Demolition contractors with excavators of 5 to 10 t take down reinforced concrete walls and slabs in places where a large machine can't go. They need one attachment that breaks the concrete, cuts the bars that hold it together, and turns to the angle of the wall, so that the driver needn't move the excavator. It is a hydraulic demolition crusher and shear with powered rotation.

It works in rubble, dust and rain, and is knocked about daily. Drivers also pry with it and lift broken lumps. The excavator supplies oil only: there is no electric supply at the arm's end, and its valves hold the oil when the levers are released. Dealers weld their own coupler ears to the attachment, different for each excavator. This must not harm seals or bearings, and the welded part must be exchangeable. Wearing parts are changed on site with hand tools.

The maker is a steel fabrication and machining shop that works in small lots. Welding is by hand, and the volume pays for no press tools.

| Need | Target or limit |
|---|---|
| Volume | 200 a year |
| Mass without coupler ears | 600 kg class, 680 kg at most |
| Length, jaws shut | 1750 mm at most |
| Opening at the tips | 550 mm at least |
| Force at the tips, over the whole travel | 120 kN at least |
| Reinforcing bar to be cut | 25 mm |
| Closing time at 90 l/min | 5 s at most |
| Rotation | powered, to any angle |
| Lump held in the jaws | 300 kg |
| Prying pull at a tip, from any side | 40 kN |
| Oil for the jaws | 200 bar, 90 to 120 l/min, ports G3/4 |
| Oil for rotation | 120 bar, 10 l/min, ports G1/2 |
| Unpressurised return | port G3/8 |
| Flat face for coupler ears | 380 x 380 mm clear, weldable |

## Design

**From the tips back to the pivots**

I start at the tips. With jaws about 495 mm long, 120 kN asks for 59 kNm at each jaw, at every angle. The other large load is prying. 40 kN at a tip acts about 1.12 m from where I can put the turning bearing, which makes 45 kNm there, and 1.54 m from the mounting face, which makes 61 kNm.

One moving jaw against a fixed one would need only one cylinder. To open 550 mm it must swing about 66 degrees. On a heel lever of 284 mm that takes a stroke near 310 mm, and the longer cylinder adds about 240 mm to the tool, which breaks the length limit. Two moving jaws swing 37 degrees each, on a stroke of 168 mm.

The two jaws could share one pin, but then they must lie side by side, each with half the bearing width. I give each its own pivot, 170 mm apart, so that both use the full width and their teeth meet in one plane.

A bore of 150 mm gives 353 kN at 200 bar. The cylinder's lever about the pivot is 227 mm with the jaws shut and 282 mm wide open, so each jaw gets 80 to 100 kNm. Less a tenth for friction, the tips press with 146 kN when shut, where they are weakest. A bore of 125 mm would leave 101 kN and miss the target.

**Cylinders that stand in rubble**

I mount the cylinders with the rod at the frame and the barrel at the jaw. Both oil ports then sit in the rod eye, 64 mm from a pin that swings only 7 degrees, so the ports move only about 8 mm. Ports on a barrel would lie further out and move more. The price is a hollow rod: a 25 mm tube inside it feeds the piston's face, and the ring space around the tube feeds the other side. A tubular guard hangs on the rod eye and still overlaps the barrel at full stroke, so the rod is never bare.

The barrel is S355, 180 mm outside. Its hoop stress is at most 20 x (180² + 152²)/(180² - 152²) = 119 MPa. It is honed before its base is welded in, and relieved to 152 mm there, because the weld shrinks it.

**Jaws, pins and frame**

Each jaw is a 50 mm plate of 450 HB wear steel, with 25 mm hub plates on both sides. The blades sit in the throat, 89 mm from the pivot at their middle, where a stalled cut reaches 353 x 248/89 = 983 kN. The pivot then bears about 1100 kN. On two bushes of 90 mm bore, each bearing over 49 mm, that is 125 MPa, so I use case-hardened steel bushes on induction-hardened pins, with grease grooves and dust seals.

The frame has two 25 mm cheeks with 20 mm bosses inside. Beside the pin's bore, 550 kN per side tries to shear out about 1850 mm² of plate, at 297 MPa. S355 would yield, so cheeks and bosses are wear steel too. An 8 mm strip runs round each cheek; it is the thickest that our rolls bring round the nose. The opposed forces of a bite or cut cancel in the cheeks and never reach the rotator.

The teeth are investment castings in 42CrMo4, hardened. At 800 a year a wax tool is reasonable, and a casting gives the two legs that straddle the jaw. The bite presses the tooth's shoulder on the jaw's edge; one M16 bolt only holds the tooth on. The blades are plain hardened blocks with four usable edges, set to a gap of 0.4 mm by shims.

Most of the rest is laser- or flame-cut plate, welded. Pivot bores, ring seats and thrust faces are machined after welding, since weld shrinkage would put them out of line.

**Turning, with oil passing through**

Two roller bearings on a central shaft, 100 mm apart, would each carry 450 kN from prying. A four-point slewing ring with a 274 mm race takes the moment directly: it is rated for 50 kNm against 45. Twelve M16 bolts hold the frame to its geared outer ring, with up to 46 kN from prying on the worst one.

For torque I take a 300 kg lump held 0.3 m off the axis: 0.88 kNm. A 160 cm³ orbital motor with a 13-tooth pinion on the ring's 78 teeth gives 1.47 kNm at 120 bar, with 20 % lost, and 62 degrees/s at 10 l/min. An 80 cm³ motor would stall at 0.73 kNm. The tooth load on the motor shaft is about 12 kN, against 20 kN allowed. A sideways pull on an open jaw could twist the head with over 12 kNm, so a crossover relief valve lets it slip at 140 bar.

Hoses wound through the ring would limit the angle, so the jaws' oil passes a two-passage swivel on the axis. Steel pipes lead to it from the port blocks. In the frame, two DN19 hoses run on to a splitter block, and four DN10 hoses run from there to the rod eyes. The splitter stands far forward, which gives the hoses length to bend.

**Mounting, assembly and service**

Ears welded straight onto the bracket would bring heat near the seals and close the box for good. I bolt a blank 20 mm mounting plate to a top plate of the same size with eight M16 screws. The dealer welds on the loose plate, and the top plate's window gives access to the ring and swivel screws. The motor's screws stand beside the box, under a hood with a removable cap.

The ring, swivel and motor go onto the bracket first, then pipes and pinion. The splitter enters the frame through a cheek window. The frame is bolted to the ring and the feed hoses are connected to the swivel through the cheek windows. Then come the jaws with their pins, and the cylinders. Pins are greased through nipples; teeth and blades come off with hand tools. The bushes wear too, but are pressed in; a hand-worked screw puller for them is still to be designed.

**Check against the brief**

- Mass: about 625 kg as drawn. The larger ring and the stouter teeth and jaws add to it; whether it stays under 680 kg is to be added up, then weighed.
- Length: met, 1547 mm from the mounting face, 1563 mm over its screw heads.
- Opening: met, 624 mm between the tips' nearest corners. Shut, they stop about 5 mm apart.
- Tip force: met by calculation, 146 kN at the weakest point.
- Bar of 25 mm: it needs about 491 mm² x 500 MPa = 245 kN. The blade's outer end, the worst place, still gives 0.9 x 353 x 227/139 = 519 kN with the jaws nearly shut. Met by calculation.
- Closing: 5.94 l at 90 l/min takes 4.0 s. Met.
- Rotation: met, nothing stops it.
- Lump of 300 kg: met for torque up to 0.3 m off the axis; the grip is to be tested.
- Prying: missed. Besides the flange bolts' 46 kN, it puts up to 54 kN on the ring's inner screws and about 80 kN on a corner mounting screw; preload and fatigue are to be worked out for all three, with more or larger screws where they fall short. The ring's rating exceeds the moment by only 11 %, too little for excavator work; one with a larger race must be chosen with its maker, and widens the head. Pulled sideways at an open jaw, the head slips long before 40 kN, a miss that only a far larger drive would cure: will the buyer accept it? The 40 kN of radial load that comes with prying is to be confirmed by the ring's maker, and the welded plates are to be tested.
- Oil and ports: the ports are met. At 120 l/min the DN10 hoses, 9.5 mm inside, run at 14.1 m/s as the jaws shut, and at up to 19.7 m/s in return as they open, which warms the oil. I chose them for their tight bends, but this stays open until heat and pressure loss are calculated; if these are too high, the hoses and their fittings must be larger.
- Ear face: met, 426 x 440 mm between the screw heads.
- Volume: no press tools are needed; whether hand welding keeps up with four tools a week must be reckoned from its hours.

The weak spots are these. In a stalled cut at the blade's middle the main pins of 90 mm bend to 550 kN x 52 mm/71 600 mm³ = 399 MPa, against a yield of about 650; pins of 80 mm would reach 569 MPa. Something uncuttable jammed nearer the pivot bends them further, so a 15 mm plate of wear steel on the front of each rim closes the throat up to 91 mm from the pivots, which costs half the blade. The jaws need the 90 mm between these two stops, and a shorter piece, or a long bar end first, can still pass there. If it is uncuttable and jams at the blade's inner end, 39 mm from the pivot, it meets 353 x 248/39 = 2245 kN; the pins then see more than 800 MPa and could break. How to keep such pieces out is to be worked out. The cylinders' 50 mm pins bend to 177 kN x 37 mm/12 270 mm³ = 534 MPa at every stall; their fatigue life needs a sum before release, and thicker pins if it is too short. I estimate 1150 MPa in a tooth's horn in the widest bite, and 680 MPa at the jaw's tooth notches, almost at the fatigue limit. Both need testing, but first they must be made stouter, since a break throws steel or drops the lump; by how much is to be worked out. The ring's gear teeth are open toward the jaws and depend on regular grease, which doesn't keep rubble out; they must get a cover.

The model that follows doesn't yet have the larger ring, the gear's cover, the stouter teeth and notches, or anything that keeps short pieces and bar ends out. Next:

1. Draw the new ring, gear cover, teeth and notches, find what keeps short hard pieces and bar ends out of the throat, and add up the mass again; release waits for all of them.
2. Get the buyer's answer on the slipping head; release waits for this too, since a no means a far larger drive.

design.py (build123d, millimetres) builds the pieces and their assembly, and ends with product, the parts list, where each made piece names the folder of its shop programs. Its other words: bodies: what moves as one, the first standing still; joins: how the copies of a body hold; joints: a tree, each at 0 in the pose drawn; flexible: thin and springy; stops: copies that meet at the end of a range; loops: pins that close a linkage; couples: gears, screws, belts and cables; cables: drawn only; order: each copy with the way it comes from, and how far; show: about six seconds of the product at work; stands: false if it is held, hung or bolted down; mounted: what a wall, door or bench holds; part_of: the larger machine; yearly: how many are made in a year; spec: the ratings, loads, sizes and flows of such a product; drives: what moves each axis; tools: tool points with their payload. Part 1 of 3:

FILE: design.py
"""Twin-cylinder demolition crusher and shear with rotator, 600 kg class.

The tool's own frame: x along its axis, from the jaw pivots toward the carrier; y along the pins; z across the opening.
"""

from math import acos, atan2, ceil, cos, degrees, hypot, pi, radians, sin, tan

from build123d import *


# ---- Threads and clearances ----
G38, G12, G34 = 16.66, 20.96, 26.44  # pipe threads G3/8, G1/2 and G3/4 to ISO 228
PITCH = {6: 1, 8: 1.25, 10: 1.5, 12: 1.75, 14: 2, 16: 2, G38: 1.337, G12: 1.814, G34: 1.814}
TAP_DRILL = {6: 5, 8: 6.8, 10: 8.5, 12: 10.2, 14: 12, 16: 14, G38: 15.25, G12: 19, G34: 24.5}
CLEAR = {8: 9, 10: 11, 12: 13.5, 14: 15.5, 16: 17.5}
DRILL_POINT = 140
RUN_OUT = 2  # pitches of drilled hole under a thread
PORT_THREAD = 17  # depth of the thread in an oil port
NIPPLE_D, NIPPLE_PITCH, NIPPLE_THREAD = 10, 1, 8  # grease nipple M10x1, DIN 71412
GREASE_WAY, GREASE_CROSS = 9, 5
PIN_PLAY = 0.08
BUSH_PRESS, BUSH_CLOSES = 0.06, 0.1  # a bush's bore is so much larger, since the press closes it
WELD_GAP = 0.1  # plates meet with this gap; their weld beads are not drawn
LEAD_IN = 1
EDGE_BREAK = 0.4  # chamfer on the open edges of the large plates and strips; it is cut, but not drawn

# ---- Axes ----
PIVOT_Z = 85
ANCHOR_X, ANCHOR_Z = 494, 168
HEEL = (93, 268)  # the cylinder's pin on the closed jaw: toward the tip, outward
JAW_OPEN = 33
RETRACTED, STROKE = 448, 168  # pin to pin
ROTATOR_SWING = 180  # each way; nothing stops it, since the swivel feeds the jaws

# ---- Bracket ----
SEAT_X, SEAT_T, SEAT_R = 646, 25, 231
BOX_X = SEAT_X + SEAT_T
BOX_L, BOX_Y, BOX_Z = 324, 208, 175
TOP_X = BOX_X + BOX_L
SIDE_T, WALL_T, WALL_Y = 15, 12, 180
MOUNT_T, MOUNT_SIZE, MOUNT_R = 20, (426, 520), 10
MOUNT_FACE = TOP_X + 2 * MOUNT_T
MOUNT_SCREW, MOUNT_PITCH, MOUNT_ROW, MOUNT_WASHER = 16, 124, 232, (17, 30, 3)
MOUNT_HOLES = [(k * MOUNT_PITCH, z) for z in (MOUNT_ROW, -MOUNT_ROW) for k in (-1.5, -0.5, 0.5, 1.5)]
TOP_WINDOW = (330, 290)
SLOT_SIZE, SLOT_R = (24, 136), 10
REAR_ARCH = (308, 230)  # lets the motor and its pipes through
SIDE_COVER_T, COVER_SCREW = 4, 12
SIDE_COVER = [(12, -112, 6), (108, -112, 12), (168, -52, 20), (168, 52, 20), (108, 112, 12), (12, 112, 6)]
SIDE_WINDOW = [(30, -78, 12), (110, -78, 20), (150, -38, 20), (150, 38, 20), (110, 78, 20), (30, 78, 12)]
SIDE_SCREWS = [(90, -97), (90, 97)]
SHROUD_R, SHROUD_T, SHROUD_H, SHROUD_GAP = 211, 6, 58, 14  # the gap at the pinion is in degrees each way
HOOD_T, HOOD_H, HOOD_SEAM, CAP_H = 5, 219, 1, 94
HOOD_ROOT, HOOD_NOSE, HOOD_R, SEAT_LIP = (210, 173), (400, 90), 80, 8
HOOD = [(HOOD_ROOT[0], -HOOD_ROOT[1]), (HOOD_NOSE[0], -HOOD_NOSE[1], HOOD_R), (*HOOD_NOSE, HOOD_R), HOOD_ROOT]
CAP_X = BOX_X + HOOD_H + HOOD_SEAM
CAP_SCREW_X, CAP_SCREW_ALONG = 22, 80  # from the seam; along each leg of the hood
LUG_SIZE, LUG_HOLE, LUG_SCREW = (50, 26, 8), 37, 8
GUARD_SHEET, PINION_GUARD_H = 4, 53
PINION_GUARD_ROOT, PINION_GUARD_NOSE, PINION_GUARD_Z, PINION_GUARD_R = 205, 275, 63, 40
PINION_GUARD = [(PINION_GUARD_ROOT, -PINION_GUARD_Z), (PINION_GUARD_NOSE, -PINION_GUARD_Z, PINION_GUARD_R), (PINION_GUARD_NOSE, PINION_GUARD_Z, PINION_GUARD_R), (PINION_GUARD_ROOT, PINION_GUARD_Z)]
PINION_GUARD_X = SEAT_X - SHROUD_H + GUARD_SHEET
PINION_LUG_Y = 222
BLOCK_FACE, BLOCK_L, BLOCK_INNER, BLOCK_PORT, BLOCK_CHAMFER = -180, 65, 37, 33, 7
BLOCK_X = {G38: 813, G34: 880, G12: 947}  # drain, jaws, rotator
BLOCK_SIZE = {G38: (50, 52), G34: (56, 57), G12: (56, 57)}
BLOCK_HOLE = {G38: 36, G34: 48, G12: 42}  # room for the inner adapter in the side plate

# ---- Rotator ----
MODULE, RING_TEETH = 5, 78
PINION_TEETH, PINION_SHIFT, BACKLASH, ROOT_R = 13, 0.3, 0.3, 2
RING_X, RING_H, RING_STEP = 586, 54, 8  # each ring's height and their offset lie under the shroud
RACE_D, RING_BORE, BALL_D, RACE_GAP = 274, 168, 30, 0.5
RING_RECESS = RING_X + RING_STEP + RING_H - SEAT_X
RING_SCREW, RING_THREAD = 16, 32
OUTER_BOLT_R, SIDE_BOLT_STEP = 170, 20  # three bolts beside each cheek, so many degrees apart
EAR_BOLT_STEP = 12  # three more between each pair of ears; the ears and the rims' feet stand on the rest of the circle
INNER_BOLT_R, INNER_BOLTS = 104, 16
RING_NIPPLE = (-INNER_BOLT_R, 0)  # faces the slot in the front wall
PILOT_PLAY = 0.2
MOTOR_Y, MOTOR_PILOT, MOTOR_PILOT_L, MOTOR_BOLTS, MOTOR_SCREW = 229, 101.6, 9, 146, 12  # SAE B two-bolt flange
MOTOR_D, MOTOR_L, MOTOR_FLANGE, MOTOR_PAD, MOTOR_THREAD = 104, 180, 15, 55, 18
MOTOR_DRILLED = 20.5  # the screws' holes stay blind in the seat plate
SPLINES, SHAFT_D, SPLINE_D, SPLINE_W, SPLINE_PLAY = 6, 26, 32, 6, 0.04  # ISO 14, centred on the small diameter
SPLINE_SLOT, SPLINE_KEY = SPLINE_W + 0.05, SPLINE_W - 0.05  # ISO 14 sliding fit: H11 in a hub that is hardened after broaching, d10 on the shaft
SHAFT_COLLAR, SHAFT_L, SHAFT_SCREW = 40, 37, 8
PINION_X, PINION_W, PINION_SINK, PINION_SINK_D = 598, 45, 7, 42
PINION_WASHER_D, PINION_WASHER_T = 40, 4
RELIEF_SIZE, RELIEF_PORT_Z, RELIEF_SCREW = (80, 50, 80), 20, 8
RELIEF_SCREWS = [(x, z) for x in (-70, -32) for z in (-18, 18)]  # from the motor's end
SWIVEL_D, SWIVEL_PILOT, SWIVEL_FLANGE, SWIVEL_FLANGE_T, SWIVEL_END = 110, 116, 164, 15, 57
SWIVEL_BOLT_R, SWIVEL_SCREW, SWIVEL_PORT_Y, SWIVEL_PORT_PITCH = 70, 12, 20, 48
SPINDLE_X, SPINDLE_D, SPINDLE_L = 545, 70, 80
SPINDLE_HEAD, SPINDLE_FLATS, SPINDLE_HEAD_T = 96, 60, 78  # the frame's flange turns it by these flats
SPLITTER_SIZE, SPLITTER_CORNER = (140, 100, 62), 38
SPLITTER_OUTLET, SPLITTER_INLET = 18, 52  # ports, from the axis
SPLITTER_WAY, SPLITTER_CLOSE_DEEP, SPLITTER_OPEN_DEEP, PLUG_THREAD = 12, 32, 50, 15  # the two circuits' drillings
SPLITTER_SCREW, SPLITTER_THREAD, SPLITTER_SCREWS = 12, 21, [(0, 38), (0, -38)]

# ---- Frame ----
FLANGE_X, FLANGE_T, FLANGE_D, FLANGE_TABS = 568, 20, 380, (210, 360)
FLANGE_FACED = RING_X - FLANGE_X
FLANGE_BOLT_ANGLES = [middle + k * step for middle, step in zip(range(0, 360, 90), 2 * (SIDE_BOLT_STEP, EAR_BOLT_STEP)) for k in (-1, 0, 1)]
DRAIN_D, DRAINS = 6.6, [(y, z) for y in (-40, 40) for z in (-90, 90)]  # let water out of the ring
CHEEK_Y, CHEEK_T = 75, 25
CHEEK_FACE = CHEEK_Y + CHEEK_T
NOSE_R, TAPER, WAIST_Z, WAIST_R = 76, 10, 102, 400
RIM_T = 8  # the thickest strip that rolls to the nose's radius
RIM_Y, RIM_W, RIM_FOOT_W, RIM_FLARE = CHEEK_Y, 47, 70, 130
STOP_SIZE, STOP_T, STOP_Y = (70, 80), 15, 80  # closes the throat inside the blades' middle; the blade holders pass between the two
RIB_T, RIB_H, RIB_Z = 10, 12, 50
CROSS_RIB_X, CROSS_RIB_H, LIFT_EYE_R, LIFT_ARCH_R = 294, 21, 20, 36
LONG_RIB_L, SHORT_RIB_L = 216, 90
INSPECTION_X, INSPECTION_SIZE, INSPECTION_T, INSPECTION_SCREW = 477, (134, 158), 8, 14
INSPECTION_HOLES = [(x, z) for x in (-51, 51) for z in (-62, 62)]
INSPECTION_WINDOW = (104, 104, 14)  # lets the splitter in
BOSS_D, DOUBLER_T = 128, 20  # the plates inside the cheeks
BOSS_FACE_D, BOSS_FACED = 120, 1.5  # the jaws' thrust faces, cut square to the bores after welding, and open outward to let the jaws in
COLLAR_T, MAIN_COLLAR_D, PIN_COLLAR_D, COLLAR_PLAY = 12, 110, 86, 0.6
EAR_Y, EAR_T, EAR_R, EAR_FOOT_Z = 55, 30, 49, 176
EAR_SEAT = [(FLANGE_X, WAIST_Z), (424, WAIST_Z, 40), (350, 70), (350, 52), (FLANGE_X, 52)]  # takes the ear's thrust into the cheek
CROSS_WEB_X, WEB_T = 100, 12
SIDE_WEB_X, SIDE_WEB_L = 115, 205
SIDE_WEB_WINDOW, SIDE_WEB_WINDOW_AT = (120, 64), 113
EDGE_COVER_AT, EDGE_COVER_SIZE, EDGE_COVER_T = 112, (180, 136), 4
EDGE_SCREWS = [(87, -50), (87, 50)]

# ---- Pins and bushes ----
MAIN_PIN_D, MAIN_HEAD, MAIN_HEAD_R = 90, 61, 18  # the square is milled on the pin's end
PIN_D, PIN_HEAD, PIN_HEAD_R = 50, 54, 16
HOLE_CORNER = 4  # a collar's corners are so much sharper than the head's
NIPPLE_WELL_D, NIPPLE_WELL = 20, 13
CENTRE_HOLE = 7
END_FLOAT = 0.5
MAIN_CAP_D, MAIN_CAP_T, MAIN_CAP_SCREW, MAIN_CAP_R, CAP_SEAT_PLAY = 122, 10, 8, 53, 1
CAP_D, CAP_T, CAP_SCREW, CAP_R, CAP_NIPPLE_HOLE = 70, 6, 8, 17, 17
CAP_THREAD = 18
MAIN_BUSH_D, MAIN_BUSH_L, MAIN_THRUST_D, MAIN_SPOT = 100, 47, 110, 2  # the flange lies in a spot face so deep
BUSH_D, BUSH_L, THRUST_D, SPOT = 62, 31, 76, 5
PIVOT_PLAY, SIDE_PLAY, SPOT_PLAY = 0.1, 1, 1  # beside each flange of the jaws' pivots and of the cylinders' pins; round a flange
MAIN_DUST_D, DUST_D, DUST_W, DUST_SEAT, DUST_PRESS = 100, 58, 4, 4.2, 0.1  # a lip seal lies sunk in each flange
GROOVE_W, GROOVE_DEEP, GROOVE_LEAD = 2.5, 0.8, 20  # the spiral that takes grease round each bush

# ---- Jaw, drawn closed: X toward the tip, Y outward ----
JAW_T, JAW_L, HUB_R, HEEL_R, TIP_H, TIP_R = 50, 512, 76, 52, 130, 14
JAW_BACK_CENTRE, JAW_BACK_R = (497, 590), 460
BLADE_SIZE, BLADE_R, BLADE_X, BLADE_Y, BLADE_GAP, SHIM_T = (100, 38, 14), 7, 89, -70, 0.4, 1
BLADE_PLAY, SEAT_CORNER_R = 0.1, 6.5  # at each end of the blade's pocket
BLADE_SCREW, BLADE_PITCH, BLADE_SINK_D, BLADE_SINK = 10, 31, 18, 11
BLADE_EDGE = BLADE_Y - BLADE_SIZE[1] / 2
BLADE_HOLES = [(BLADE_X + k * BLADE_PITCH, BLADE_Y) for k in (-1, 0, 1)]
BLADE_SEAT_Z = BLADE_GAP / 2 + BLADE_SIZE[2] + SHIM_T
RELIEF_X, RELIEF_Y, RELIEF_Z, RELIEF_R, RELIEF_HUB_R = 34, -45, 1, 11, 20  # the step in which the other jaw's blade passes
JAW_NOSE = 151
JAW = [(-50, -50), (-22, BLADE_EDGE, 15), (JAW_NOSE, BLADE_EDGE, 4), (157, 0, 34), (JAW_L, 0), (JAW_L, TIP_H + 30), (125, 309), HEEL, (43, 270), (75, 156, 60), (-22, 70)]
HUB_PLATE_T, HUB_PLATE_Y = 25, -37
HUB_PLATE = [(-66, -66, 63), (14, -66, 20), (46, HUB_PLATE_Y, 12), (124, HUB_PLATE_Y, 8), (137, 2, 80), (260, 125, 39), (-66, 57, 63)]
PLUG_WELDS = [((141, 61), 37), ((81, 36), 47)]
PAD_T, PAD_R = 12, 48
HEEL_PAD = [(56, 108, 10), (134, 152, 90), (152, 222, 90), (138, 282), HEEL, (52, 262), (83, 166, 50)]
PAD_PLUG, PAD_PLUG_D, PAD_PLUG_DEEP = (107, 197), 28, 2
HOLDER_L, HOLDER_T, HOLDER_BEVEL = 112, 15, 10  # the bevel is filled by its weld to the hub plate
TOOTH_X, TOOTH_BOLT, TOOTH_BOLT_Y, TOOTH_SINK_D, TOOTH_SINK = (296, 462), 16, 81, 34, 8
POCKET_SIZE, POCKET_T, POCKET_R, POCKET_MOUTH_R, POCKET_PLAY = (84, 118), 15, 10, 5, 0.3
LEG_W, LEG_L, LEG_PLAY, LEG_ROOT_R = 48, 100, 0.8, 4
LEG_CROWN = [(45, 33), (45, 55), (40, 62)]  # half thickness, height
TOOTH_SIDE = [(42, 0), (33, -82, 3), (18, -78, 3), (4, -26, 70), (-44, -4), (-44, 0)]
TOOTH_SHOULDER, TOOTH_NECK, TOOTH_TIP = (40, -4), (26, -14), (11, -82)  # half thickness, height
TOOTH_WEB, WEB_FILLET = (29, 50, 25), 2  # ties the legs together where they are bent most: half width, apex, radius
TOOTH_NOTCH = (32, 55, 28)  # the web's room in the jaw, shallow and well rounded, since a bite stretches this edge
MAIN_THRUST_T = CHEEK_Y - DOUBLER_T + BOSS_FACED - PIVOT_PLAY - (JAW_T / 2 + HUB_PLATE_T - MAIN_SPOT)

# ---- Cylinder: Z along it, X outward ----
BORE, BARREL_D, ROD_D = 150, 180, 80
BASE_AT, BASE_T, BASE_SPIGOT, BASE_DISH_D, BASE_DISH = 58, 18, 12, 100, 3
FORK_Y, FORK_T, FORK_R = 40, 30, 53
THRUST_T = FORK_Y - SIDE_PLAY - (JAW_T / 2 + PAD_T - SPOT)
PISTON_D, PISTON_L, GLAND_L, GLAND_FLANGE_D, GLAND_FLANGE = 149.4, 50, 58, BARREL_D, 8
BARREL_L = BASE_SPIGOT + PISTON_L + STROKE + GLAND_L - GLAND_FLANGE
PISTON_AT = RETRACTED - BASE_AT - BASE_T - BASE_SPIGOT - PISTON_L  # the rod's shoulder, from the anchor pin
GLAND_THREAD, GLAND_THREAD_END, FINE_PITCH, THREAD_RELIEF = 156, 32, 2, 5  # M156x2
GLAND_BORE, WIPER_MOUTH_D, GLAND_MOUTH_D, GLAND_MOUTH = 80.6, 84, 96, 10
GLAND_LOCK, GLAND_LOCK_AT = 6, (0, 84)  # a set screw that bears on the barrel's end
BASE_SEAT_D, BASE_SEAT_L, BASE_RAMP = 152, 20, 4  # the bore is relieved where the base's weld shrinks it
BASE_WELD, ROD_WELD = (5, 13), (10, 14)  # half width and depth of the barrel's vee, length and depth of the rod's bevel; the spigots back their roots
WIPER, ROD_SEAL, BUFFER_SEAL, ROD_BAND = (88, 2, 5), (90, 10, 8), (95.1, 21, 6.3), (83, 30.5, 15)  # grooves: diameter, start, width
GLAND_RING, STATIC_CORD = (144.4, 45, 6.2), 3.5  # the O-rings are NBR of 90 shore; DIN 3771-5 groove width for one back-up ring, on the air side
BACKUP_W, SCARF_ANGLE, SCARF_GAP = 1.4, 30, 0.2  # the back-up rings close the gaps beside the O-rings
PISTON_SEAL, PISTON_BANDS = (129, 21, 8.1), [(147, 2.5, 15), (147, 32.5, 15)]
BAND_PLAY, BAND_SLIT, SEAL_PLAY = 0.1, 4, 0.6
SQUEEZE = 0.15  # of a groove's depth; the seals are drawn at their free size
SPANNER_D, SPANNER_DEEP, GLAND_SPANNER_R, PISTON_SPANNER_R = 10, 10, 62, 52
ROD_PILOT_D, ROD_PILOT_L, ROD_THREAD, ROD_END = 62, 14, 60, 48  # M60x2
ROD_RING = (56.4, 3.5, 7.6)  # DIN 3771-5 groove width for two back-up rings, since oil presses from either side
LOCK_SCREW, LOCK_SCREW_L, LOCK_AT, LOCK_CLEAR_D, LOCK_CLEAR_R = 8, 16, 41, 9, 50
EYE_R, EYE_W, EYE_FACE = 45, 104, 70
ROD_SPIGOT_D, ROD_SPIGOT, ROD_MOUTH_D, ROD_MOUTH = ROD_D - 2 * ROD_WELD[1], 4, 48, 7
ROD_BORE, ROD_CROSS_D, ROD_CROSS_AT, ROD_CROSSES = 36, 7, 5.5, 4  # the rod side's oil way
ROD_LAND_D, ROD_LAND_L, ROD_RAMP = 76, 9.5, 5  # the seals' lips pass clear of the oil holes, and up an ISO 5597 lead-in
FEED_TUBE_D, FEED_BORE, FEED_D, FEED_SEAT, FEED_PRESS = 25, 15, 22, 9, 0.05
EYE_PORT_AT, CLOSE_PORT_Y, OPEN_PORT_Y, EYE_WAY_D = 46, -8, 26, 14
OPEN_WAY_Y, OPEN_WAY_D = 19, 10
GUARD_D, GUARD_T, GUARD_AT, GUARD_L, GUARD_WINDOW = 214, 5, 72, 231, (92, 116)
GUARD_RING_AT, GUARD_RING_PLAY = 280, 1.5  # leans on the barrel when the guard is pressed, and keeps rubble out
TAB_SIZE, TAB_T, TAB_SCREW_AT, TAB_SCREW_Y, TAB_THREAD = (46, 84), 8, 44, 25, 18

# ---- Hose fittings: across flats, hexagon's height, bore, outside of the hose ----
FITTING = {G38: (22, 8, 9, 17), G12: (27, 9, 12, 20), G34: (32, 11, 17, 27)}
STUD_L, NIPPLE_L, NUT_AT, NUT_L, FERRULE_L = 14, 17, 5, 19, 24

# ---- Pipes in the bracket, EN 10305-4: outside, wall, bend radius ----
PIPE = {G12: (15, 2, 40), G34: (22, 2.5, 45)}

# ---- Grease nipples, DIN 71412 ----
GREASE_NIPPLE_DEEP = 5.5  # length of the thread
GREASE_NIPPLE_AF = 11  # hexagon, across flats
GREASE_NIPPLE_HEAD = 6.5  # diameter of the head's bead, which the coupler grips
STRAIGHT_NIPPLE, ANGLE_NIPPLE = (3, 0, 3, 0), (14, 90, 9, 5.5)  # the hexagon's height; the head's lean, the height of its axis, and the way along that to its foot


# ---- Outlines ----
def path(corners, closed=True):
    """The lines and arcs through corners (x, y) or (x, y, radius)."""
    points, runs = [Vector(c[0], c[1]) for c in corners], []
    for k, (corner, p) in enumerate(zip(corners, points)):
        if len(corner) < 3:
            runs.append([p])
            continue
        back, ahead = (points[k - 1] - p).normalized(), (points[(k + 1) % len(points)] - p).normalized()
        half = acos(back.dot(ahead)) / 2
        reach = corner[2] / tan(half)
        runs.append([p + back * reach, p + (back + ahead).normalized() * corner[2] * (1 / sin(half) - 1), p + ahead * reach])
    edges = []
    for run, following in zip(runs, runs[1:] + [runs[0] if closed else None]):
        if len(run) == 3:
            edges.append(Edge.make_three_point_arc(*run))
        if following and (following[0] - run[-1]).length > 1e-6:
            edges.append(Edge.make_line(run[-1], following[0]))
    return edges


def outline(corners):
    """The face inside the corners, looking up."""
    face = Face(Wire(path(corners)))
    return face if face.normal_at().Z > 0 else -face


def inset(corners, by):
    """The corners of an open path, moved to its left."""
    points = [Vector(c[0], c[1]) for c in corners]
    lefts = [Vector(0, 0, 1).cross((b - a).normalized()) for a, b in zip(points, points[1:])]
    moved = []
    for corner, p, a, b in zip(corners, points, lefts[:1] + lefts, lefts + lefts[-1:]):
        q = p + (a + b) * by / (1 + a.dot(b))
        radius = corner[2] - by * (1 if a.cross(b).Z > 0 else -1) if len(corner) == 3 else 0
        moved.append((q.X, q.Y, radius) if radius > 0 else (q.X, q.Y))
    return moved


def band(corners, thickness):
    """The section of a bent strip whose outside follows the corners."""
    return outline(corners + inset(corners, thickness)[::-1])


def polar(r, angle):
    return r * cos(radians(angle)), r * sin(radians(angle))


def circle_of(r, count, first=0):
    return [polar(r, first + 360 / count * k) for k in range(count)]


def turned(profile):
    """The half section of a turned piece, from its corners (diameter, z) or (diameter, z, radius)."""
    return Plane.XZ * outline([(d / 2, *rest) for d, *rest in profile])


def groove(at_d, size, start=0):
    """The corners of a groove (diameter, start, width) in a face of diameter at_d, with z rising."""
    d, z, width = size
    return [(at_d, start + z), (d, start + z), (d, start + z + width), (at_d, start + z + width)]


def point_of(d):
    return d / 2 / tan(radians(DRILL_POINT / 2))


def drilled(d, depth):
    """The room of a drilled hole, from z = 0 down."""
    return Solid.revolve(turned([(0, 0), (d, 0), (d, -depth), (0, -depth - point_of(d))]), 360, Axis.Z)


def drill_depth(d, thread):
    return thread + RUN_OUT * PITCH[d]


def tapped(d, thread, depth=None, core=None):
    """The room of a blind tapped hole, from z = 0 down."""
    depth, core = depth or drill_depth(d, thread), core or TAP_DRILL[d]
    return Solid.revolve(turned([(0, 0), (d, 0), (d, -thread), (core, -thread), (core, -depth), (0, -depth - point_of(core))]), 360, Axis.Z)


def bored(d, depth):
    """The room of a bore with a lead-in, from z = 0 down."""
    return Solid.revolve(turned([(0, 0), (d + 2 * LEAD_IN, 0), (d, -LEAD_IN), (d, -depth), (0, -depth)]), 360, Axis.Z)


def mirrored(piece):
    with BuildPart() as other:
        add(piece)
        mirror(about=Plane.XY, mode=Mode.REPLACE)
    return other.part


def facing(origin, way):
    return Plane(origin=origin, z_dir=way).location


def gear(teeth, shift, first=0):
    """The face of an involute spur gear with a tooth at the angle first."""
    pressure, pitch_r = radians(20), MODULE * teeth / 2
    base, tip, root = pitch_r * cos(pressure), pitch_r + MODULE * (1 + shift), pitch_r - MODULE * (1.25 - shift)
    involute = lambda r: tan(acos(base / r)) - acos(base / r)
    thickness = MODULE * (pi / 2 + 2 * shift * tan(pressure)) - BACKLASH
    half = lambda r: degrees(thickness / 2 / pitch_r + involute(pitch_r) - involute(max(r, base)))
    start = max(base, root)
    radii = [start + (tip - start) * (k / 5) ** 1.5 for k in range(6)]
    edges = []
    for k in range(teeth):
        at, step = first + 360 / teeth * k, 360 / teeth
        for way in (-1, 1):
            edges.append(Edge.make_spline([Vector(polar(r, at + way * half(r))) for r in radii]))
            if root < base:
                edges.append(Edge.make_line(polar(root, at + way * half(root)), polar(base, at + way * half(base))))
        edges.append(Edge.make_three_point_arc(polar(tip, at - half(tip)), polar(tip, at), polar(tip, at + half(tip))))
        edges.append(Edge.make_three_point_arc(polar(root, at + half(root)), polar(root, at + step / 2), polar(root, at + step - half(root))))
    face = Face(Wire(edges))
    return face if face.normal_at().Z > 0 else -face


FROM_ZERO = (Align.MIN, Align.CENTER)
STANDING = (Align.CENTER, Align.CENTER, Align.MIN)
HANGING = (Align.CENTER, Align.CENTER, Align.MAX)


# ---- Bracket ----
def make_mounting_plate():
    """Blank: the dealer welds the carrier's ears on it."""
    with BuildPart() as plate:
        with BuildSketch():
            RectangleRounded(*MOUNT_SIZE, MOUNT_R)
            with Locations(MOUNT_HOLES):
                Circle(CLEAR[MOUNT_SCREW] / 2, mode=Mode.SUBTRACT)
        extrude(amount=MOUNT_T)
    return plate.part


def make_top_plate():
    with BuildPart() as plate:
        add(make_mounting_plate())
        with BuildSketch():
            RectangleRounded(*TOP_WINDOW, 30)
        extrude(amount=MOUNT_T, mode=Mode.SUBTRACT)
    return plate.part


def make_side_plate():
    with BuildPart() as plate:
        with BuildSketch():
            Rectangle(BOX_L, 2 * BOX_Y, align=FROM_ZERO)
            add(outline(SIDE_WINDOW), mode=Mode.SUBTRACT)
            for thread, x in BLOCK_X.items():
                with Locations((x - BOX_X, BLOCK_FACE + BLOCK_INNER)):
                    Circle(BLOCK_HOLE[thread] / 2, mode=Mode.SUBTRACT)
        extrude(amount=SIDE_T)
        with Locations(SIDE_SCREWS):
            Hole(COVER_SCREW / 2)
    return plate.part


def box_wall(notch, radius):
    with BuildPart() as wall:
        with BuildSketch():
            Rectangle(BOX_L, 2 * (BOX_Z - SIDE_T), align=FROM_ZERO)
            RectangleRounded(2 * notch[0], notch[1], radius, mode=Mode.SUBTRACT)
        extrude(amount=WALL_T)
    return wall.part


def make_front_wall():
    return box_wall(SLOT_SIZE, SLOT_R)


def make_rear_wall():
    return box_wall(REAR_ARCH, 40)


RING_SEAT_D, RING_SEAT_BORE = RACE_D - 2 * RACE_GAP + PILOT_PLAY, RING_BORE - 4
SWIVEL_SEAT_D, MOTOR_SEAT_D = SWIVEL_PILOT + PILOT_PLAY, MOTOR_PILOT + PILOT_PLAY
INNER_HOLES = circle_of(INNER_BOLT_R, INNER_BOLTS, 180 / INNER_BOLTS)
SWIVEL_HOLES = circle_of(SWIVEL_BOLT_R, 4, 45)
MOTOR_HOLES = [(MOTOR_Y, way * MOTOR_BOLTS / 2) for way in (1, -1)]


def seat_blank():
    nose = (HOOD_NOSE[0] + SEAT_LIP, HOOD_NOSE[1] + SEAT_LIP / 2, HOOD_R + SEAT_LIP)
    root = HOOD_ROOT[0] + 2 * SEAT_LIP
    with BuildSketch() as blank:
        Circle(SEAT_R)
        add(outline([(-BOX_Y, -BOX_Z), (root, -BOX_Z), (nose[0], -nose[1], nose[2]), nose, (root, BOX_Z), (-BOX_Y, BOX_Z)]))
    return blank.sketch


def make_seat_plate():
    with BuildPart() as plate:
        extrude(seat_blank(), amount=SEAT_T)
        with BuildSketch():
            Circle(RING_SEAT_D / 2)
            Circle(RING_SEAT_BORE / 2, mode=Mode.SUBTRACT)
        extrude(amount=RING_RECESS, mode=Mode.SUBTRACT)
        Hole(SWIVEL_SEAT_D / 2)
        with Locations((MOTOR_Y, 0)):
            Hole(MOTOR_SEAT_D / 2)
        with Locations(INNER_HOLES):
            Hole(CLEAR[RING_SCREW] / 2)
        with Locations((*RING_NIPPLE, SEAT_T)):
            add(tapped(NIPPLE_D, NIPPLE_THREAD, SEAT_T, GREASE_WAY), mode=Mode.SUBTRACT)
        with Locations(SWIVEL_HOLES):
            Hole(SWIVEL_SCREW / 2)
        with Locations([(*hole, SEAT_T) for hole in MOTOR_HOLES]):
            add(tapped(MOTOR_SCREW, MOTOR_THREAD, MOTOR_DRILLED), mode=Mode.SUBTRACT)
    return plate.part


def make_shroud():
    with BuildPart() as shroud:
        with BuildSketch(Plane.XZ.rotated((0, 0, SHROUD_GAP))):
            with Locations((SHROUD_R - SHROUD_T, 0)):
                Rectangle(SHROUD_T, SHROUD_H, align=Align.MIN)
        revolve(axis=Axis.Z, revolution_arc=360 - 2 * SHROUD_GAP)
    return shroud.part


def make_hood():
    with BuildPart() as hood:
        extrude(band(HOOD, HOOD_T), amount=HOOD_H)
    return hood.part


HOOD_LEG = (Vector(HOOD_NOSE) - Vector(HOOD_ROOT)).normalized()
LEG_SCREW = Vector(HOOD_ROOT) + HOOD_LEG * CAP_SCREW_ALONG
CAP_SCREWS = [((LEG_SCREW.X, -LEG_SCREW.Y, CAP_SCREW_X), (-HOOD_LEG.Y, -HOOD_LEG.X, 0)), ((HOOD_NOSE[0], 0, CAP_SCREW_X), (1, 0, 0)), ((LEG_SCREW.X, LEG_SCREW.Y, CAP_SCREW_X), (-HOOD_LEG.Y, HOOD_LEG.X, 0))]
PINION_GUARD_SCREWS = [((PINION_LUG_Y, way * PINION_GUARD_Z, SEAT_X - LUG_HOLE - PINION_GUARD_X), (0, way, 0)) for way in (-1, 1)]


def make_hood_cap():
    with BuildPart() as cap:
        extrude(band(HOOD, HOOD_T), amount=CAP_H)
        with Locations([facing(*screw) for screw in CAP_SCREWS]):
            Hole(CLEAR[LUG_SCREW] / 2, 2 * HOOD_T)
    return cap.part


def make_hood_floor():
    with BuildPart() as floor:
        extrude(outline(HOOD), amount=HOOD_T)
    return floor.part


def make_lug():
    with BuildPart() as lug:
        with BuildSketch():
            Rectangle(*LUG_SIZE[:2], align=FROM_ZERO)
        extrude(amount=LUG_SIZE[2])
        with Locations((LUG_HOLE, 0)):
            Hole(LUG_SCREW / 2)
    return lug.part


def make_pinion_guard():
    with BuildPart() as guard:
        extrude(band(PINION_GUARD, GUARD_SHEET), amount=PINION_GUARD_H)
        with Locations([facing(*screw) for screw in PINION_GUARD_SCREWS]):
            Hole(CLEAR[LUG_SCREW] / 2, 2 * GUARD_SHEET)
    return guard.part


def make_pinion_lid():
    with BuildPart() as lid:
        with BuildSketch():
            add(outline(PINION_GUARD))
            Circle(SHROUD_R + 1, mode=Mode.SUBTRACT)
        extrude(amount=GUARD_SHEET)
    return lid.part


def make_side_cover():
    with BuildPart() as cover:
        with BuildSketch():
            add(outline(SIDE_COVER))
            with Locations(SIDE_SCREWS):
                Circle(CLEAR[COVER_SCREW] / 2, mode=Mode.SUBTRACT)
        extrude(amount=SIDE_COVER_T)
    return cover.part


def block_blank(thread):
    with BuildSketch() as blank:
        Rectangle(BLOCK_SIZE[thread][0], BLOCK_L, align=(Align.CENTER, Align.MIN))
        chamfer(blank.vertices(), BLOCK_CHAMFER)
    return blank.sketch


def port_block(thread):
    """An elbow: the carrier's hose comes in at Y = 0, the inner line leaves at Z = 0."""
    with BuildPart() as block:
        extrude(block_blank(thread), amount=BLOCK_SIZE[thread][1])
        with Locations(facing((0, 0, BLOCK_PORT), (0, -1, 0))):
            add(tapped(thread, PORT_THREAD, BLOCK_INNER + 6), mode=Mode.SUBTRACT)
        with Locations(facing((0, BLOCK_INNER, 0), (0, 0, -1))):
            add(tapped(thread, PORT_THREAD, BLOCK_PORT), mode=Mode.SUBTRACT)
    return block.part


def make_drain_block():
    return port_block(G38)


def make_jaw_port_block():
    return port_block(G34)


def make_rotator_port_block():
    return port_block(G12)


def nose_of(thread):
    """How far an adapter stands out of its port."""
    return FITTING[thread][1] + NIPPLE_L


def pipe_corners(thread, port):
    """From the adapter in the upper port block, round two bends, to the adapter in a port (x, y, z) that faces the carrier."""
    x, y, z = port[0] + nose_of(thread) - BLOCK_X[thread], port[1] - BLOCK_FACE - BLOCK_INNER, port[2] - BOX_Z + nose_of(thread)
    return [(0, 0, 0), (0, 0, z), (0, y, z), (x, y, z)]


PIPE_ROUTE = {G34: pipe_corners(G34, (BOX_X + SWIVEL_END, SWIVEL_PORT_Y, SWIVEL_PORT_PITCH / 2)),
              G12: pipe_corners(G12, (BOX_X + MOTOR_L, MOTOR_Y + MOTOR_PAD + RELIEF_SIZE[1] / 2, RELIEF_PORT_Z))}


def pipe(thread):
    """Its ends lie flush with the adapters' face seals, so that it goes in sideways."""
    d, wall, radius = PIPE[thread]
    with BuildPart() as tube:
        with BuildLine():
            FilletPolyline(PIPE_ROUTE[thread], radius=radius)
        with BuildSketch():
            Circle(d / 2)
            Circle(d / 2 - wall, mode=Mode.SUBTRACT)
        sweep()
    return tube.part


def make_upper_jaw_pipe():
    return pipe(G34)


def make_lower_jaw_pipe():
    return mirrored(pipe(G34))


def make_upper_rotator_pipe():
    return pipe(G12)


def make_lower_rotator_pipe():
    return mirrored(pipe(G12))


# ---- Rotator ----
def make_pinion():
    with BuildPart() as pinion:
        with BuildSketch():
            add(gear(PINION_TEETH, PINION_SHIFT))
            fillet(vertices().sort_by_distance((0, 0, 0))[:2 * PINION_TEETH], ROOT_R)
        extrude(amount=PINION_W)
        Hole(SHAFT_D / 2)
        Cylinder(PINION_SINK_D / 2, PINION_SINK, align=STANDING, mode=Mode.SUBTRACT)
        with BuildSketch():
            with PolarLocations(0, SPLINES):
                Rectangle(SPLINE_D / 2, SPLINE_SLOT, align=FROM_ZERO)
        extrude(amount=PINION_W, mode=Mode.SUBTRACT)
    return pinion.part


def make_pinion_washer():
    return washer(CLEAR[SHAFT_SCREW], PINION_WASHER_D, PINION_WASHER_T)


# Each circuit has an inlet, and two outlets on a diagonal: the upper cylinder's, then the lower's.
CLOSE_PORTS = [(-SPLITTER_INLET, 0), (-SPLITTER_OUTLET, SPLITTER_OUTLET), (SPLITTER_OUTLET, -SPLITTER_OUTLET)]
OPEN_PORTS = [(-x, y) for x, y in CLOSE_PORTS]
CIRCUITS = [(CLOSE_PORTS, SPLITTER_CLOSE_DEEP, -1), (OPEN_PORTS, SPLITTER_OPEN_DEEP, 1)]
CORNER_MIDDLE = (SPLITTER_SIZE[0] / 2 + SPLITTER_SIZE[1] / 2 - SPLITTER_CORNER) / 2
SPLITTER_PLUGS = [(facing((x, y, SPLITTER_SIZE[2] - deep), (x, y, 0)), hypot(x, y) + beyond) for _, deep, side in CIRCUITS  # with the length of each drilling
                  for x, y, beyond in ((side * SPLITTER_SIZE[0] / 2, 0, 0), (-side * CORNER_MIDDLE, -CORNER_MIDDLE, hypot(SPLITTER_OUTLET, SPLITTER_OUTLET)))]


def splitter_blank():
    with BuildSketch() as blank:
        Rectangle(*SPLITTER_SIZE[:2])
        chamfer(blank.vertices(), SPLITTER_CORNER)
    return blank.sketch


def make_splitter():
    """Shares each of the swivel's two passages between the cylinders; it stands far forward, so that their hoses bend gently."""
    height = SPLITTER_SIZE[2]
    with BuildPart() as block:
        extrude(splitter_blank(), amount=height)
        for ports, deep, _ in CIRCUITS:
            for port, size in zip(ports, (G34, G38, G38)):
                with Locations((*port, height)):
                    add(tapped(size, PORT_THREAD), mode=Mode.SUBTRACT)
                    add(drilled(SPLITTER_WAY, deep + SPLITTER_WAY / 2), mode=Mode.SUBTRACT)
        for plug, length in SPLITTER_PLUGS:
            with Locations(plug):
                add(tapped(G38, PLUG_THREAD), mode=Mode.SUBTRACT)
                add(drilled(SPLITTER_WAY, length), mode=Mode.SUBTRACT)
        with Locations([facing(hole, (0, 0, -1)) for hole in SPLITTER_SCREWS]):
            add(tapped(SPLITTER_SCREW, SPLITTER_THREAD), mode=Mode.SUBTRACT)
    return block.part


FLANGE_HOLES = [polar(OUTER_BOLT_R, angle) for angle in FLANGE_BOLT_ANGLES]
RACE_Z = (RING_H + RING_STEP) / 2


def make_geared_ring():
    with BuildPart() as ring:
        extrude(gear(RING_TEETH, 0, 180 / RING_TEETH), amount=RING_H)
        Hole(RACE_D / 2)
        with Locations((0, 0, RACE_Z)):
            Torus(RACE_D / 2, BALL_D / 2 + 0.05, mode=Mode.SUBTRACT)
        with Locations(FLANGE_HOLES):
            Hole(RING_SCREW / 2, RING_THREAD)
    return ring.part


def make_inner_ring():
    with BuildPart() as ring:
        with Locations((0, 0, RING_STEP)):
            Cylinder(RACE_D / 2 - RACE_GAP, RING_H, align=STANDING)
        with Locations((0, 0, RACE_Z)):
            Torus(RACE_D / 2, BALL_D / 2)  # the row of balls
        Hole(RING_BORE / 2)
        with Locations([(*hole, RING_STEP + RING_H) for hole in INNER_HOLES]):
            Hole(RING_SCREW / 2, RING_THREAD)
        with Locations((*RING_NIPPLE, RING_STEP + RING_H)):
            Hole(GREASE_CROSS / 2, RING_STEP + RING_H - RACE_Z)  # it leads on to the race
    return ring.part


SHAFT_SHOULDER = PINION_X + PINION_W - BOX_X
DRAIN_PORT = (-MOTOR_PAD, 0, BLOCK_X[G38] - BOX_X)


def make_motor_case():
    with BuildPart() as case:
        with BuildSketch():
            Circle(MOTOR_D / 2 + 4)
            SlotCenterToCenter(MOTOR_BOLTS, 28, rotation=90)
            make_hull()
            with GridLocations(0, MOTOR_BOLTS, 1, 2):
                Circle(CLEAR[MOTOR_SCREW] / 2, mode=Mode.SUBTRACT)
        extrude(amount=MOTOR_FLANGE)
        Cylinder(MOTOR_D / 2, MOTOR_L, align=STANDING)
        Cylinder(MOTOR_PILOT / 2, MOTOR_PILOT_L, align=HANGING)
        with Locations((0, 0, MOTOR_L)):
            Box(MOTOR_PAD, 56, RELIEF_SIZE[0], align=(Align.MIN, Align.CENTER, Align.MAX))
        with Locations(facing(DRAIN_PORT, (-1, 0, 0))):
            Cylinder(G38, PORT_THREAD, align=HANGING)
            Hole(G38 / 2, PORT_THREAD)
        Hole(SHAFT_COLLAR / 2 + 0.05, 40)
        with Locations([facing((MOTOR_PAD, z, MOTOR_L + x), (1, 0, 0)) for x, z in RELIEF_SCREWS]):
            Hole(RELIEF_SCREW / 2, 14)
    return case.part


def make_motor_shaft():
    end, root = SHAFT_SHOULDER - SHAFT_L, SHAFT_D - SPLINE_PLAY
    with BuildPart() as shaft:
        revolve(turned([(0, end), (root - 2, end), (root, end + 1), (root, SHAFT_SHOULDER), (SHAFT_COLLAR, SHAFT_SHOULDER), (SHAFT_COLLAR, 39.9), (0, 39.9)]), Axis.Z)
        with BuildSketch(Plane.XY.offset(SHAFT_SHOULDER)):
            with PolarLocations(0, SPLINES):
                Rectangle(SPLINE_D / 2, SPLINE_KEY, align=FROM_ZERO)
            Circle((SPLINE_D - PILOT_PLAY) / 2, mode=Mode.INTERSECT)
        extrude(amount=2 - SHAFT_L)
        with Locations((0, 0, end)):
            Hole(SHAFT_SCREW / 2, 19)
    return shaft.part


def make_relief_block():
    """In the motor's coordinates, from its end."""
    length, height, width = RELIEF_SIZE
    with BuildPart() as block:
        Box(height, width, length, align=(Align.MIN, Align.CENTER, Align.MAX))
        with BuildSketch(Plane.XZ):  # the two relief cartridges
            with Locations((height / 2, -0.64 * length)):
                RegularPolygon(12, 6, major_radius=False)
        extrude(amount=width / 2 + 18, both=True)
        with Locations([(height / 2, way * RELIEF_PORT_Z) for way in (1, -1)]):
            Hole(G12 / 2, PORT_THREAD)
        with Locations([facing((height, z, x), (1, 0, 0)) for x, z in RELIEF_SCREWS]):
            Hole(CLEAR[RELIEF_SCREW] / 2)
    return block.part


SWIVEL_PORTS = [(SWIVEL_PORT_Y, way * SWIVEL_PORT_PITCH / 2) for way in (1, -1)]
SPINDLE_PORTS = [(way * SWIVEL_PORT_PITCH / 2, 0) for way in (-1, 1)]


def make_swivel_housing():
    mouth = SPINDLE_X - BOX_X + SPINDLE_HEAD_T + 1
    with BuildPart() as housing:
        revolve(turned([(SPINDLE_D + 0.1, mouth), (SWIVEL_D, mouth), (SWIVEL_D, -12), (SWIVEL_PILOT - 2, -12), (SWIVEL_PILOT, -11), (SWIVEL_PILOT, 0), (SWIVEL_FLANGE, 0), (SWIVEL_FLANGE, SWIVEL_FLANGE_T),
                        (SWIVEL_D, SWIVEL_FLANGE_T), (SWIVEL_D, SWIVEL_END), (0, SWIVEL_END), (0, mouth + SPINDLE_L - 0.9), (SPINDLE_D + 0.1, mouth + SPINDLE_L - 0.9)]), Axis.Z)
        with Locations(SWIVEL_HOLES):
            Hole(CLEAR[SWIVEL_SCREW] / 2)
        with Locations([(*port, SWIVEL_END) for port in SWIVEL_PORTS]):
            Hole(G34 / 2, PORT_THREAD)
    return housing.part


def make_swivel_spindle():
    with BuildPart() as spindle:
        Cylinder(SPINDLE_HEAD / 2, SPINDLE_HEAD_T, align=STANDING)
        with BuildSketch():
            Circle(SPINDLE_HEAD)
            Rectangle(2 * SPINDLE_HEAD, SPINDLE_FLATS, mode=Mode.SUBTRACT)
        extrude(amount=FLANGE_X + FLANGE_T + END_FLOAT - SPINDLE_X, mode=Mode.SUBTRACT)
        with Locations((0, 0, SPINDLE_HEAD_T)):
            Cylinder(SPINDLE_D / 2, SPINDLE_L, align=STANDING)
        with Locations(SPINDLE_PORTS):
            Hole(G34 / 2, PORT_THREAD)
    return spindle.part


# ---- Frame ----
def frame_edge(x):
    """Half the frame's width over the rim, on its taper."""
    return PIVOT_Z + NOSE_R / cos(radians(TAPER)) - x * tan(radians(TAPER))


WAIST_X = (frame_edge(0) - WAIST_Z) / tan(radians(TAPER))
RIM_HALF = [(FLANGE_X, WAIST_Z), (WAIST_X, WAIST_Z, WAIST_R), (-NOSE_R, frame_edge(-NOSE_R), NOSE_R)]
RIM = RIM_HALF + [(x, -z, *r) for x, z, *r in RIM_HALF[::-1]]
PIVOTS = [(0, PIVOT_Z), (0, -PIVOT_Z)]
FLANGE_SPIGOT_D = RACE_D - PILOT_PLAY
CHEEK_SCREWS = [(INSPECTION_X + x, z) for x, z in INSPECTION_HOLES]


def flange_blank():
    with BuildSketch() as blank:
        Circle(FLANGE_D / 2)
        RectangleRounded(*FLANGE_TABS, 8)
        RectangleRounded(SPINDLE_HEAD + 4, SPINDLE_FLATS + 1, 8, mode=Mode.SUBTRACT)
    return blank.sketch


def make_frame_flange():
    with BuildPart() as flange:
        extrude(flange_blank(), amount=FLANGE_T)
        with BuildSketch(Plane.XY.offset(FLANGE_FACED)):  # faced, leaving a spigot for the geared ring
            Circle(FLANGE_D)
            Circle(FLANGE_SPIGOT_D / 2, mode=Mode.SUBTRACT)
        extrude(amount=FLANGE_T, mode=Mode.SUBTRACT)
        with Locations(FLANGE_HOLES):
            Hole(CLEAR[RING_SCREW] / 2)
        with Locations(DRAINS):
            Hole(DRAIN_D / 2)
    return flange.part


def cheek_blank():
    with BuildSketch() as blank:
        add(outline(inset(RIM, RIM_T + WELD_GAP)))
        with Locations((INSPECTION_X, 0)):
            RectangleRounded(*INSPECTION_WINDOW, mode=Mode.SUBTRACT)
    return blank.sketch


def make_cheek():
    with BuildPart() as cheek:
        extrude(cheek_blank(), amount=CHEEK_T)
        with Locations([(*pivot, CHEEK_T) for pivot in PIVOTS]):
            add(bored(MAIN_PIN_D, CHEEK_T), mode=Mode.SUBTRACT)
        with Locations(CHEEK_SCREWS):
            Hole(INSPECTION_SCREW / 2)
    return cheek.part


def make_rim():
    """A flat bar bent round the cheek; its feet widen into gussets on the flange."""
    with BuildPart() as rim:
        extrude(band(RIM, RIM_T), amount=RIM_FOOT_W)
        with BuildSketch(Plane.XZ):
            Polygon((-2 * NOSE_R, RIM_W), (FLANGE_X - RIM_FLARE, RIM_W), (FLANGE_X, RIM_FOOT_W), (-2 * NOSE_R, RIM_FOOT_W), align=None)
        extrude(amount=FLANGE_D, both=True, mode=Mode.SUBTRACT)
    return rim.part


def make_throat_stop():
    """It keeps what lies across the jaws away from the pivots, where it would overload their pins."""
    with BuildPart() as stop:
        Box(*STOP_SIZE, STOP_T, align=STANDING)
    return stop.part


def rib(length):
    with BuildPart() as bar:
        extrude(outline([(0, 0), (length, 0), (length, 3), (length - RIB_H, RIB_H), (0, RIB_H)]), amount=RIB_T)
    return bar.part


def make_long_rib():
    return rib(LONG_RIB_L)


def make_short_rib():
    return rib(SHORT_RIB_L)


def make_cross_rib():
    """Its arch is the lifting eye."""
    half = frame_edge(CROSS_RIB_X + RIB_T) - RIM_T / cos(radians(TAPER)) - WELD_GAP
    with BuildPart() as bar:
        with BuildSketch():
            add(outline([(-half, 0), (half, 0), (half, CROSS_RIB_H), (LIFT_ARCH_R, CROSS_RIB_H, 20), (0, LIFT_ARCH_R + 5, 32), (-LIFT_ARCH_R, CROSS_RIB_H, 20), (-half, CROSS_RIB_H)]))
            Circle(LIFT_EYE_R, mode=Mode.SUBTRACT)
        extrude(amount=RIB_T)
    return bar.part


def boss_blank():
    with BuildSketch() as blank:
        SlotCenterToCenter(2 * PIVOT_Z, BOSS_D, rotation=90)
    return blank.sketch


def make_cheek_boss():
    """It ties the two pivots together."""
    with BuildPart() as boss:
        extrude(boss_blank(), amount=DOUBLER_T)
        with BuildSketch():
            with GridLocations(0, 2 * PIVOT_Z + BOSS_D, 1, 2):
                SlotCenterToCenter(BOSS_D, BOSS_FACE_D, rotation=90)
        extrude(amount=BOSS_FACED, mode=Mode.SUBTRACT)
        with Locations([facing((*pivot, BOSS_FACED), (0, 0, -1)) for pivot in PIVOTS]):
            add(bored(MAIN_PIN_D, DOUBLER_T), mode=Mode.SUBTRACT)
    return boss.part


def make_ear_seat():
    with BuildPart() as seat:
        extrude(outline(EAR_SEAT), amount=DOUBLER_T)
    return seat.part


def collar(d, head, corner):
    with BuildPart() as ring:
        with BuildSketch():
            Circle(d / 2)
            RectangleRounded(head + 2 * COLLAR_PLAY, head + 2 * COLLAR_PLAY, corner - HOLE_CORNER, mode=Mode.SUBTRACT)
        extrude(amount=COLLAR_T)
    return ring.part


def make_main_collar():
    return collar(MAIN_COLLAR_D, MAIN_HEAD, MAIN_HEAD_R)


def make_pin_collar():
    return collar(PIN_COLLAR_D, PIN_HEAD, PIN_HEAD_R)


def anchor_ear_blank():
    foot, floor, shoulder = FLANGE_X - ANCHOR_X - WELD_GAP, WAIST_Z - ANCHOR_Z + WELD_GAP, EAR_FOOT_Z - ANCHOR_Z
    slope = 50  # degrees round the eye, where the back leaves it
    toe = (EAR_R - shoulder * sin(radians(slope))) / cos(radians(slope))
    apex = (EAR_R + EAR_R * cos(radians(slope))) / sin(radians(slope))
    return outline([(-EAR_R, floor), (foot, floor), (foot, shoulder), (toe, shoulder), (-EAR_R, apex, EAR_R)])


def ear(blank, thickness):
    with BuildPart() as plate:
        extrude(blank, amount=thickness)
        with Locations(Pos(0, 0, thickness), facing((0, 0, 0), (0, 0, -1))):
            add(bored(PIN_D, thickness / 2), mode=Mode.SUBTRACT)
    return plate.part


def make_anchor_ear():
    return ear(anchor_ear_blank(), EAR_T)


def make_cross_web():
    half = frame_edge(CROSS_WEB_X + WEB_T) - RIM_T / cos(radians(TAPER)) - WELD_GAP
    with BuildPart() as web:
        Box(2 * CHEEK_Y, 2 * half, WEB_T, align=STANDING)
        with Locations(SPLITTER_SCREWS):
            Hole(CLEAR[SPLITTER_SCREW] / 2)
    return web.part


def make_side_web():
    with BuildPart() as web:
        with BuildSketch():
            Rectangle(SIDE_WEB_L, 2 * (RIM_Y - WELD_GAP), align=FROM_ZERO)
            with Locations((SIDE_WEB_WINDOW_AT, 0)):
                RectangleRounded(*SIDE_WEB_WINDOW, 20, mode=Mode.SUBTRACT)
        extrude(amount=WEB_T)
        with Locations(EDGE_SCREWS):
            Hole(COVER_SCREW / 2)
    return web.part

def make_edge_cover():
    with BuildPart() as cover:
        with BuildSketch():
            with Locations((EDGE_COVER_AT, 0)):
                RectangleRounded(*EDGE_COVER_SIZE, 10)
            with Locations(EDGE_SCREWS):
                Circle(CLEAR[COVER_SCREW] / 2, mode=Mode.SUBTRACT)
        extrude(amount=EDGE_COVER_T)
    return cover.part


def make_inspection_cover():
    with BuildPart() as cover:
        with BuildSketch():
            RectangleRounded(*INSPECTION_SIZE, 14)
            with Locations(INSPECTION_HOLES):
                Circle(CLEAR[INSPECTION_SCREW] / 2, mode=Mode.SUBTRACT)
        extrude(amount=INSPECTION_T)
    return cover.part


# ---- Pins and bushes: a pin's head lies below z = 0 ----
MAIN_PIN_L = 2 * CHEEK_FACE + COLLAR_T - END_FLOAT  # it floats between its collar and its cap
ANCHOR_PIN_L, HEEL_PIN_L = (2 * half + END_FLOAT for half in (EAR_Y + EAR_T, FORK_Y + FORK_T))
MAIN_CAP_HOLES, CAP_HOLES = circle_of(MAIN_CAP_R, 3, 90), circle_of(CAP_R, 2, 90)
PIN_NOSE, GRIND_RELIEF = 3, (1, 3)  # lead-in; depth (which is also its corner radius) and width of the undercut below the head


def pin_shank(length):
    d, (deep, wide) = PIN_D - PIN_PLAY, GRIND_RELIEF
    return [(d, 0), (d - 2 * deep, 0, deep), (d - 2 * deep, wide, deep), (d, wide), (d, length - PIN_NOSE), (d - PIN_NOSE, length)]


MAIN_RUN_D, MAIN_WAY_DEPTH = MAIN_PIN_D - PIN_PLAY, CHEEK_FACE + COLLAR_T - NIPPLE_WELL + GREASE_CROSS
MAIN_SHANK = [(MAIN_RUN_D - PIN_NOSE, 0), (MAIN_RUN_D, PIN_NOSE), (MAIN_RUN_D, MAIN_PIN_L - PIN_NOSE), (MAIN_RUN_D - PIN_NOSE, MAIN_PIN_L)]


def make_main_pin():
    """It goes in from the far side, square first; its grease hole lies across the blades' load."""
    with BuildPart() as body:
        revolve(turned([(0, 0), *MAIN_SHANK, (0, MAIN_PIN_L)]), Axis.Z)
        with BuildSketch():
            RectangleRounded(MAIN_HEAD, MAIN_HEAD, MAIN_HEAD_R)
        extrude(amount=-COLLAR_T)
        with Locations((0, 0, -COLLAR_T)):
            Hole(NIPPLE_WELL_D / 2, NIPPLE_WELL)
        with Locations(facing((0, 0, NIPPLE_WELL - COLLAR_T), (0, 0, -1))):
            add(tapped(NIPPLE_D, NIPPLE_THREAD, MAIN_WAY_DEPTH, GREASE_WAY), mode=Mode.SUBTRACT)
        with Locations(facing((0, 0, CHEEK_FACE), (1, 0, 0))):
            Hole(GREASE_CROSS / 2)
    return body.part


def cylinder_pin(length):
    """It is fitted with its grease hole, along X, across the cylinder's thrust."""
    with BuildPart() as body:
        revolve(turned([(0, -COLLAR_T), (PIN_D - PIN_PLAY, -COLLAR_T), *pin_shank(length), (0, length)]), Axis.Z)
        with BuildSketch():
            RectangleRounded(PIN_HEAD, PIN_HEAD, PIN_HEAD_R)
        extrude(amount=-COLLAR_T)
        with Locations([(*hole, length) for hole in CAP_HOLES]):
            add(tapped(CAP_SCREW, CAP_THREAD), mode=Mode.SUBTRACT)
        with Locations((0, 0, length)):
            add(tapped(NIPPLE_D, NIPPLE_THREAD, length / 2 + GREASE_CROSS, GREASE_WAY), mode=Mode.SUBTRACT)
        with Locations(facing((0, 0, length / 2), (1, 0, 0))):
            Hole(GREASE_CROSS / 2)
        with Locations(facing((0, 0, -COLLAR_T), (0, 0, -1))):
            add(drilled(CENTRE_HOLE, CENTRE_HOLE), mode=Mode.SUBTRACT)
    return body.part


def make_anchor_pin():
    return cylinder_pin(ANCHOR_PIN_L)


def make_heel_pin():
    return cylinder_pin(HEEL_PIN_L)


def make_cap_seat():
    with BuildPart() as seat:
        add(washer(MAIN_PIN_D + CAP_SEAT_PLAY, MAIN_CAP_D, COLLAR_T))
        with Locations(MAIN_CAP_HOLES):
            Hole(MAIN_CAP_SCREW / 2)
    return seat.part


def make_main_cap():
    with BuildPart() as cap:
        Cylinder(MAIN_CAP_D / 2, MAIN_CAP_T, align=STANDING)
        with Locations(MAIN_CAP_HOLES):
            Hole(CLEAR[MAIN_CAP_SCREW] / 2)
    return cap.part


def make_pin_cap():
    with BuildPart() as cap:
        Cylinder(CAP_D / 2, CAP_T, align=STANDING)
        Hole(CAP_NIPPLE_HOLE / 2)
        with Locations(CAP_HOLES):
            Hole(CLEAR[CAP_SCREW] / 2)
    return cap.part


def bush_profile(bore, d, length, thrust_d, thrust_t, dust_d):
    """Outside and inside, each with z rising; the flange lies below z = 0."""
    bore, d, floor = bore + BUSH_CLOSES, d + BUSH_PRESS, DUST_SEAT - thrust_t
    return ([(thrust_d - 2 * LEAD_IN, -thrust_t), (thrust_d, LEAD_IN - thrust_t), (thrust_d, 0), (d, 0), (d, length - 2), (d - LEAD_IN, length)],
            [(dust_d + LEAD_IN, -thrust_t), (dust_d, LEAD_IN / 2 - thrust_t), (dust_d, floor), (bore + 2 * LEAD_IN, floor), (bore, floor + LEAD_IN), (bore, length - LEAD_IN), (bore + 2 * LEAD_IN, length)])


MAIN_BUSH = bush_profile(MAIN_PIN_D, MAIN_BUSH_D, MAIN_BUSH_L, MAIN_THRUST_D, MAIN_THRUST_T, MAIN_DUST_D)
BUSH = bush_profile(PIN_D, BUSH_D, BUSH_L, THRUST_D, THRUST_T, DUST_D)


def sleeve(outside, inside):
    with BuildPart() as body:
        revolve(turned(outside + inside[::-1]), Axis.Z)
    return body.part


def bush(outside, inside):
    radius, start, end = inside[4][0] / 2, outside[0][1], outside[-1][1]
    with BuildPart() as turn:
        with BuildLine():
            Helix(GROOVE_LEAD, GROOVE_LEAD, radius)
        with BuildSketch(Plane.XZ):
            with Locations((radius, 0)):
                Rectangle(2 * GROOVE_DEEP, GROOVE_W)
        sweep(is_frenet=True)
    with BuildPart() as body:
        add(sleeve(outside, inside))
        for k in range(ceil((end - start) / GROOVE_LEAD + 0.5)):
            with Locations((0, 0, end - (k + 0.5) * GROOVE_LEAD)):
                add(turn.part, mode=Mode.SUBTRACT)
    return body.part


def make_main_bush():
    return bush(*MAIN_BUSH)


def make_cylinder_bush():
    return bush(*BUSH)


# ---- Jaw ----
TOOTH_HOLES = [(x, TOOTH_BOLT_Y) for x in TOOTH_X]


def jaw_blank():
    with BuildSketch() as blank:
        add(outline(JAW))
        with Locations(JAW_BACK_CENTRE):
            Circle(JAW_BACK_R, mode=Mode.SUBTRACT)
        fillet(blank.vertices().group_by(Axis.X)[-1].sort_by(Axis.Y)[-1], TIP_R)
        Circle(HUB_R)
        with Locations(HEEL):
            Circle(HEEL_R)
    return blank.sketch


def vee(half, apex, radius, x=0):
    return [(x + half, 0), (x, apex, radius), (x - half, 0)]


BLADE_SEAT_Y, BLADE_ENDS = BLADE_Y + BLADE_SIZE[1] / 2, [BLADE_X + way * (BLADE_SIZE[0] / 2 + BLADE_PLAY) for way in (1, -1)]
STEP_WALL = [(RELIEF_X, RELIEF_Y), (RELIEF_X, -HUB_R, RELIEF_HUB_R), (-HUB_R, -HUB_R, HUB_R), (-HUB_R, 0)]
JAW_STEP = [(2 * BLADE_X, RELIEF_Y), (*STEP_WALL[0], RELIEF_R), *STEP_WALL[1:], (-2 * HUB_R, 0), (-2 * HUB_R, 2 * BLADE_EDGE), (2 * BLADE_X, 2 * BLADE_EDGE)]
BLADE_POCKET = [(BLADE_ENDS[0], BLADE_EDGE), *((x, BLADE_SEAT_Y, SEAT_CORNER_R) for x in BLADE_ENDS), (BLADE_ENDS[1], BLADE_EDGE)]
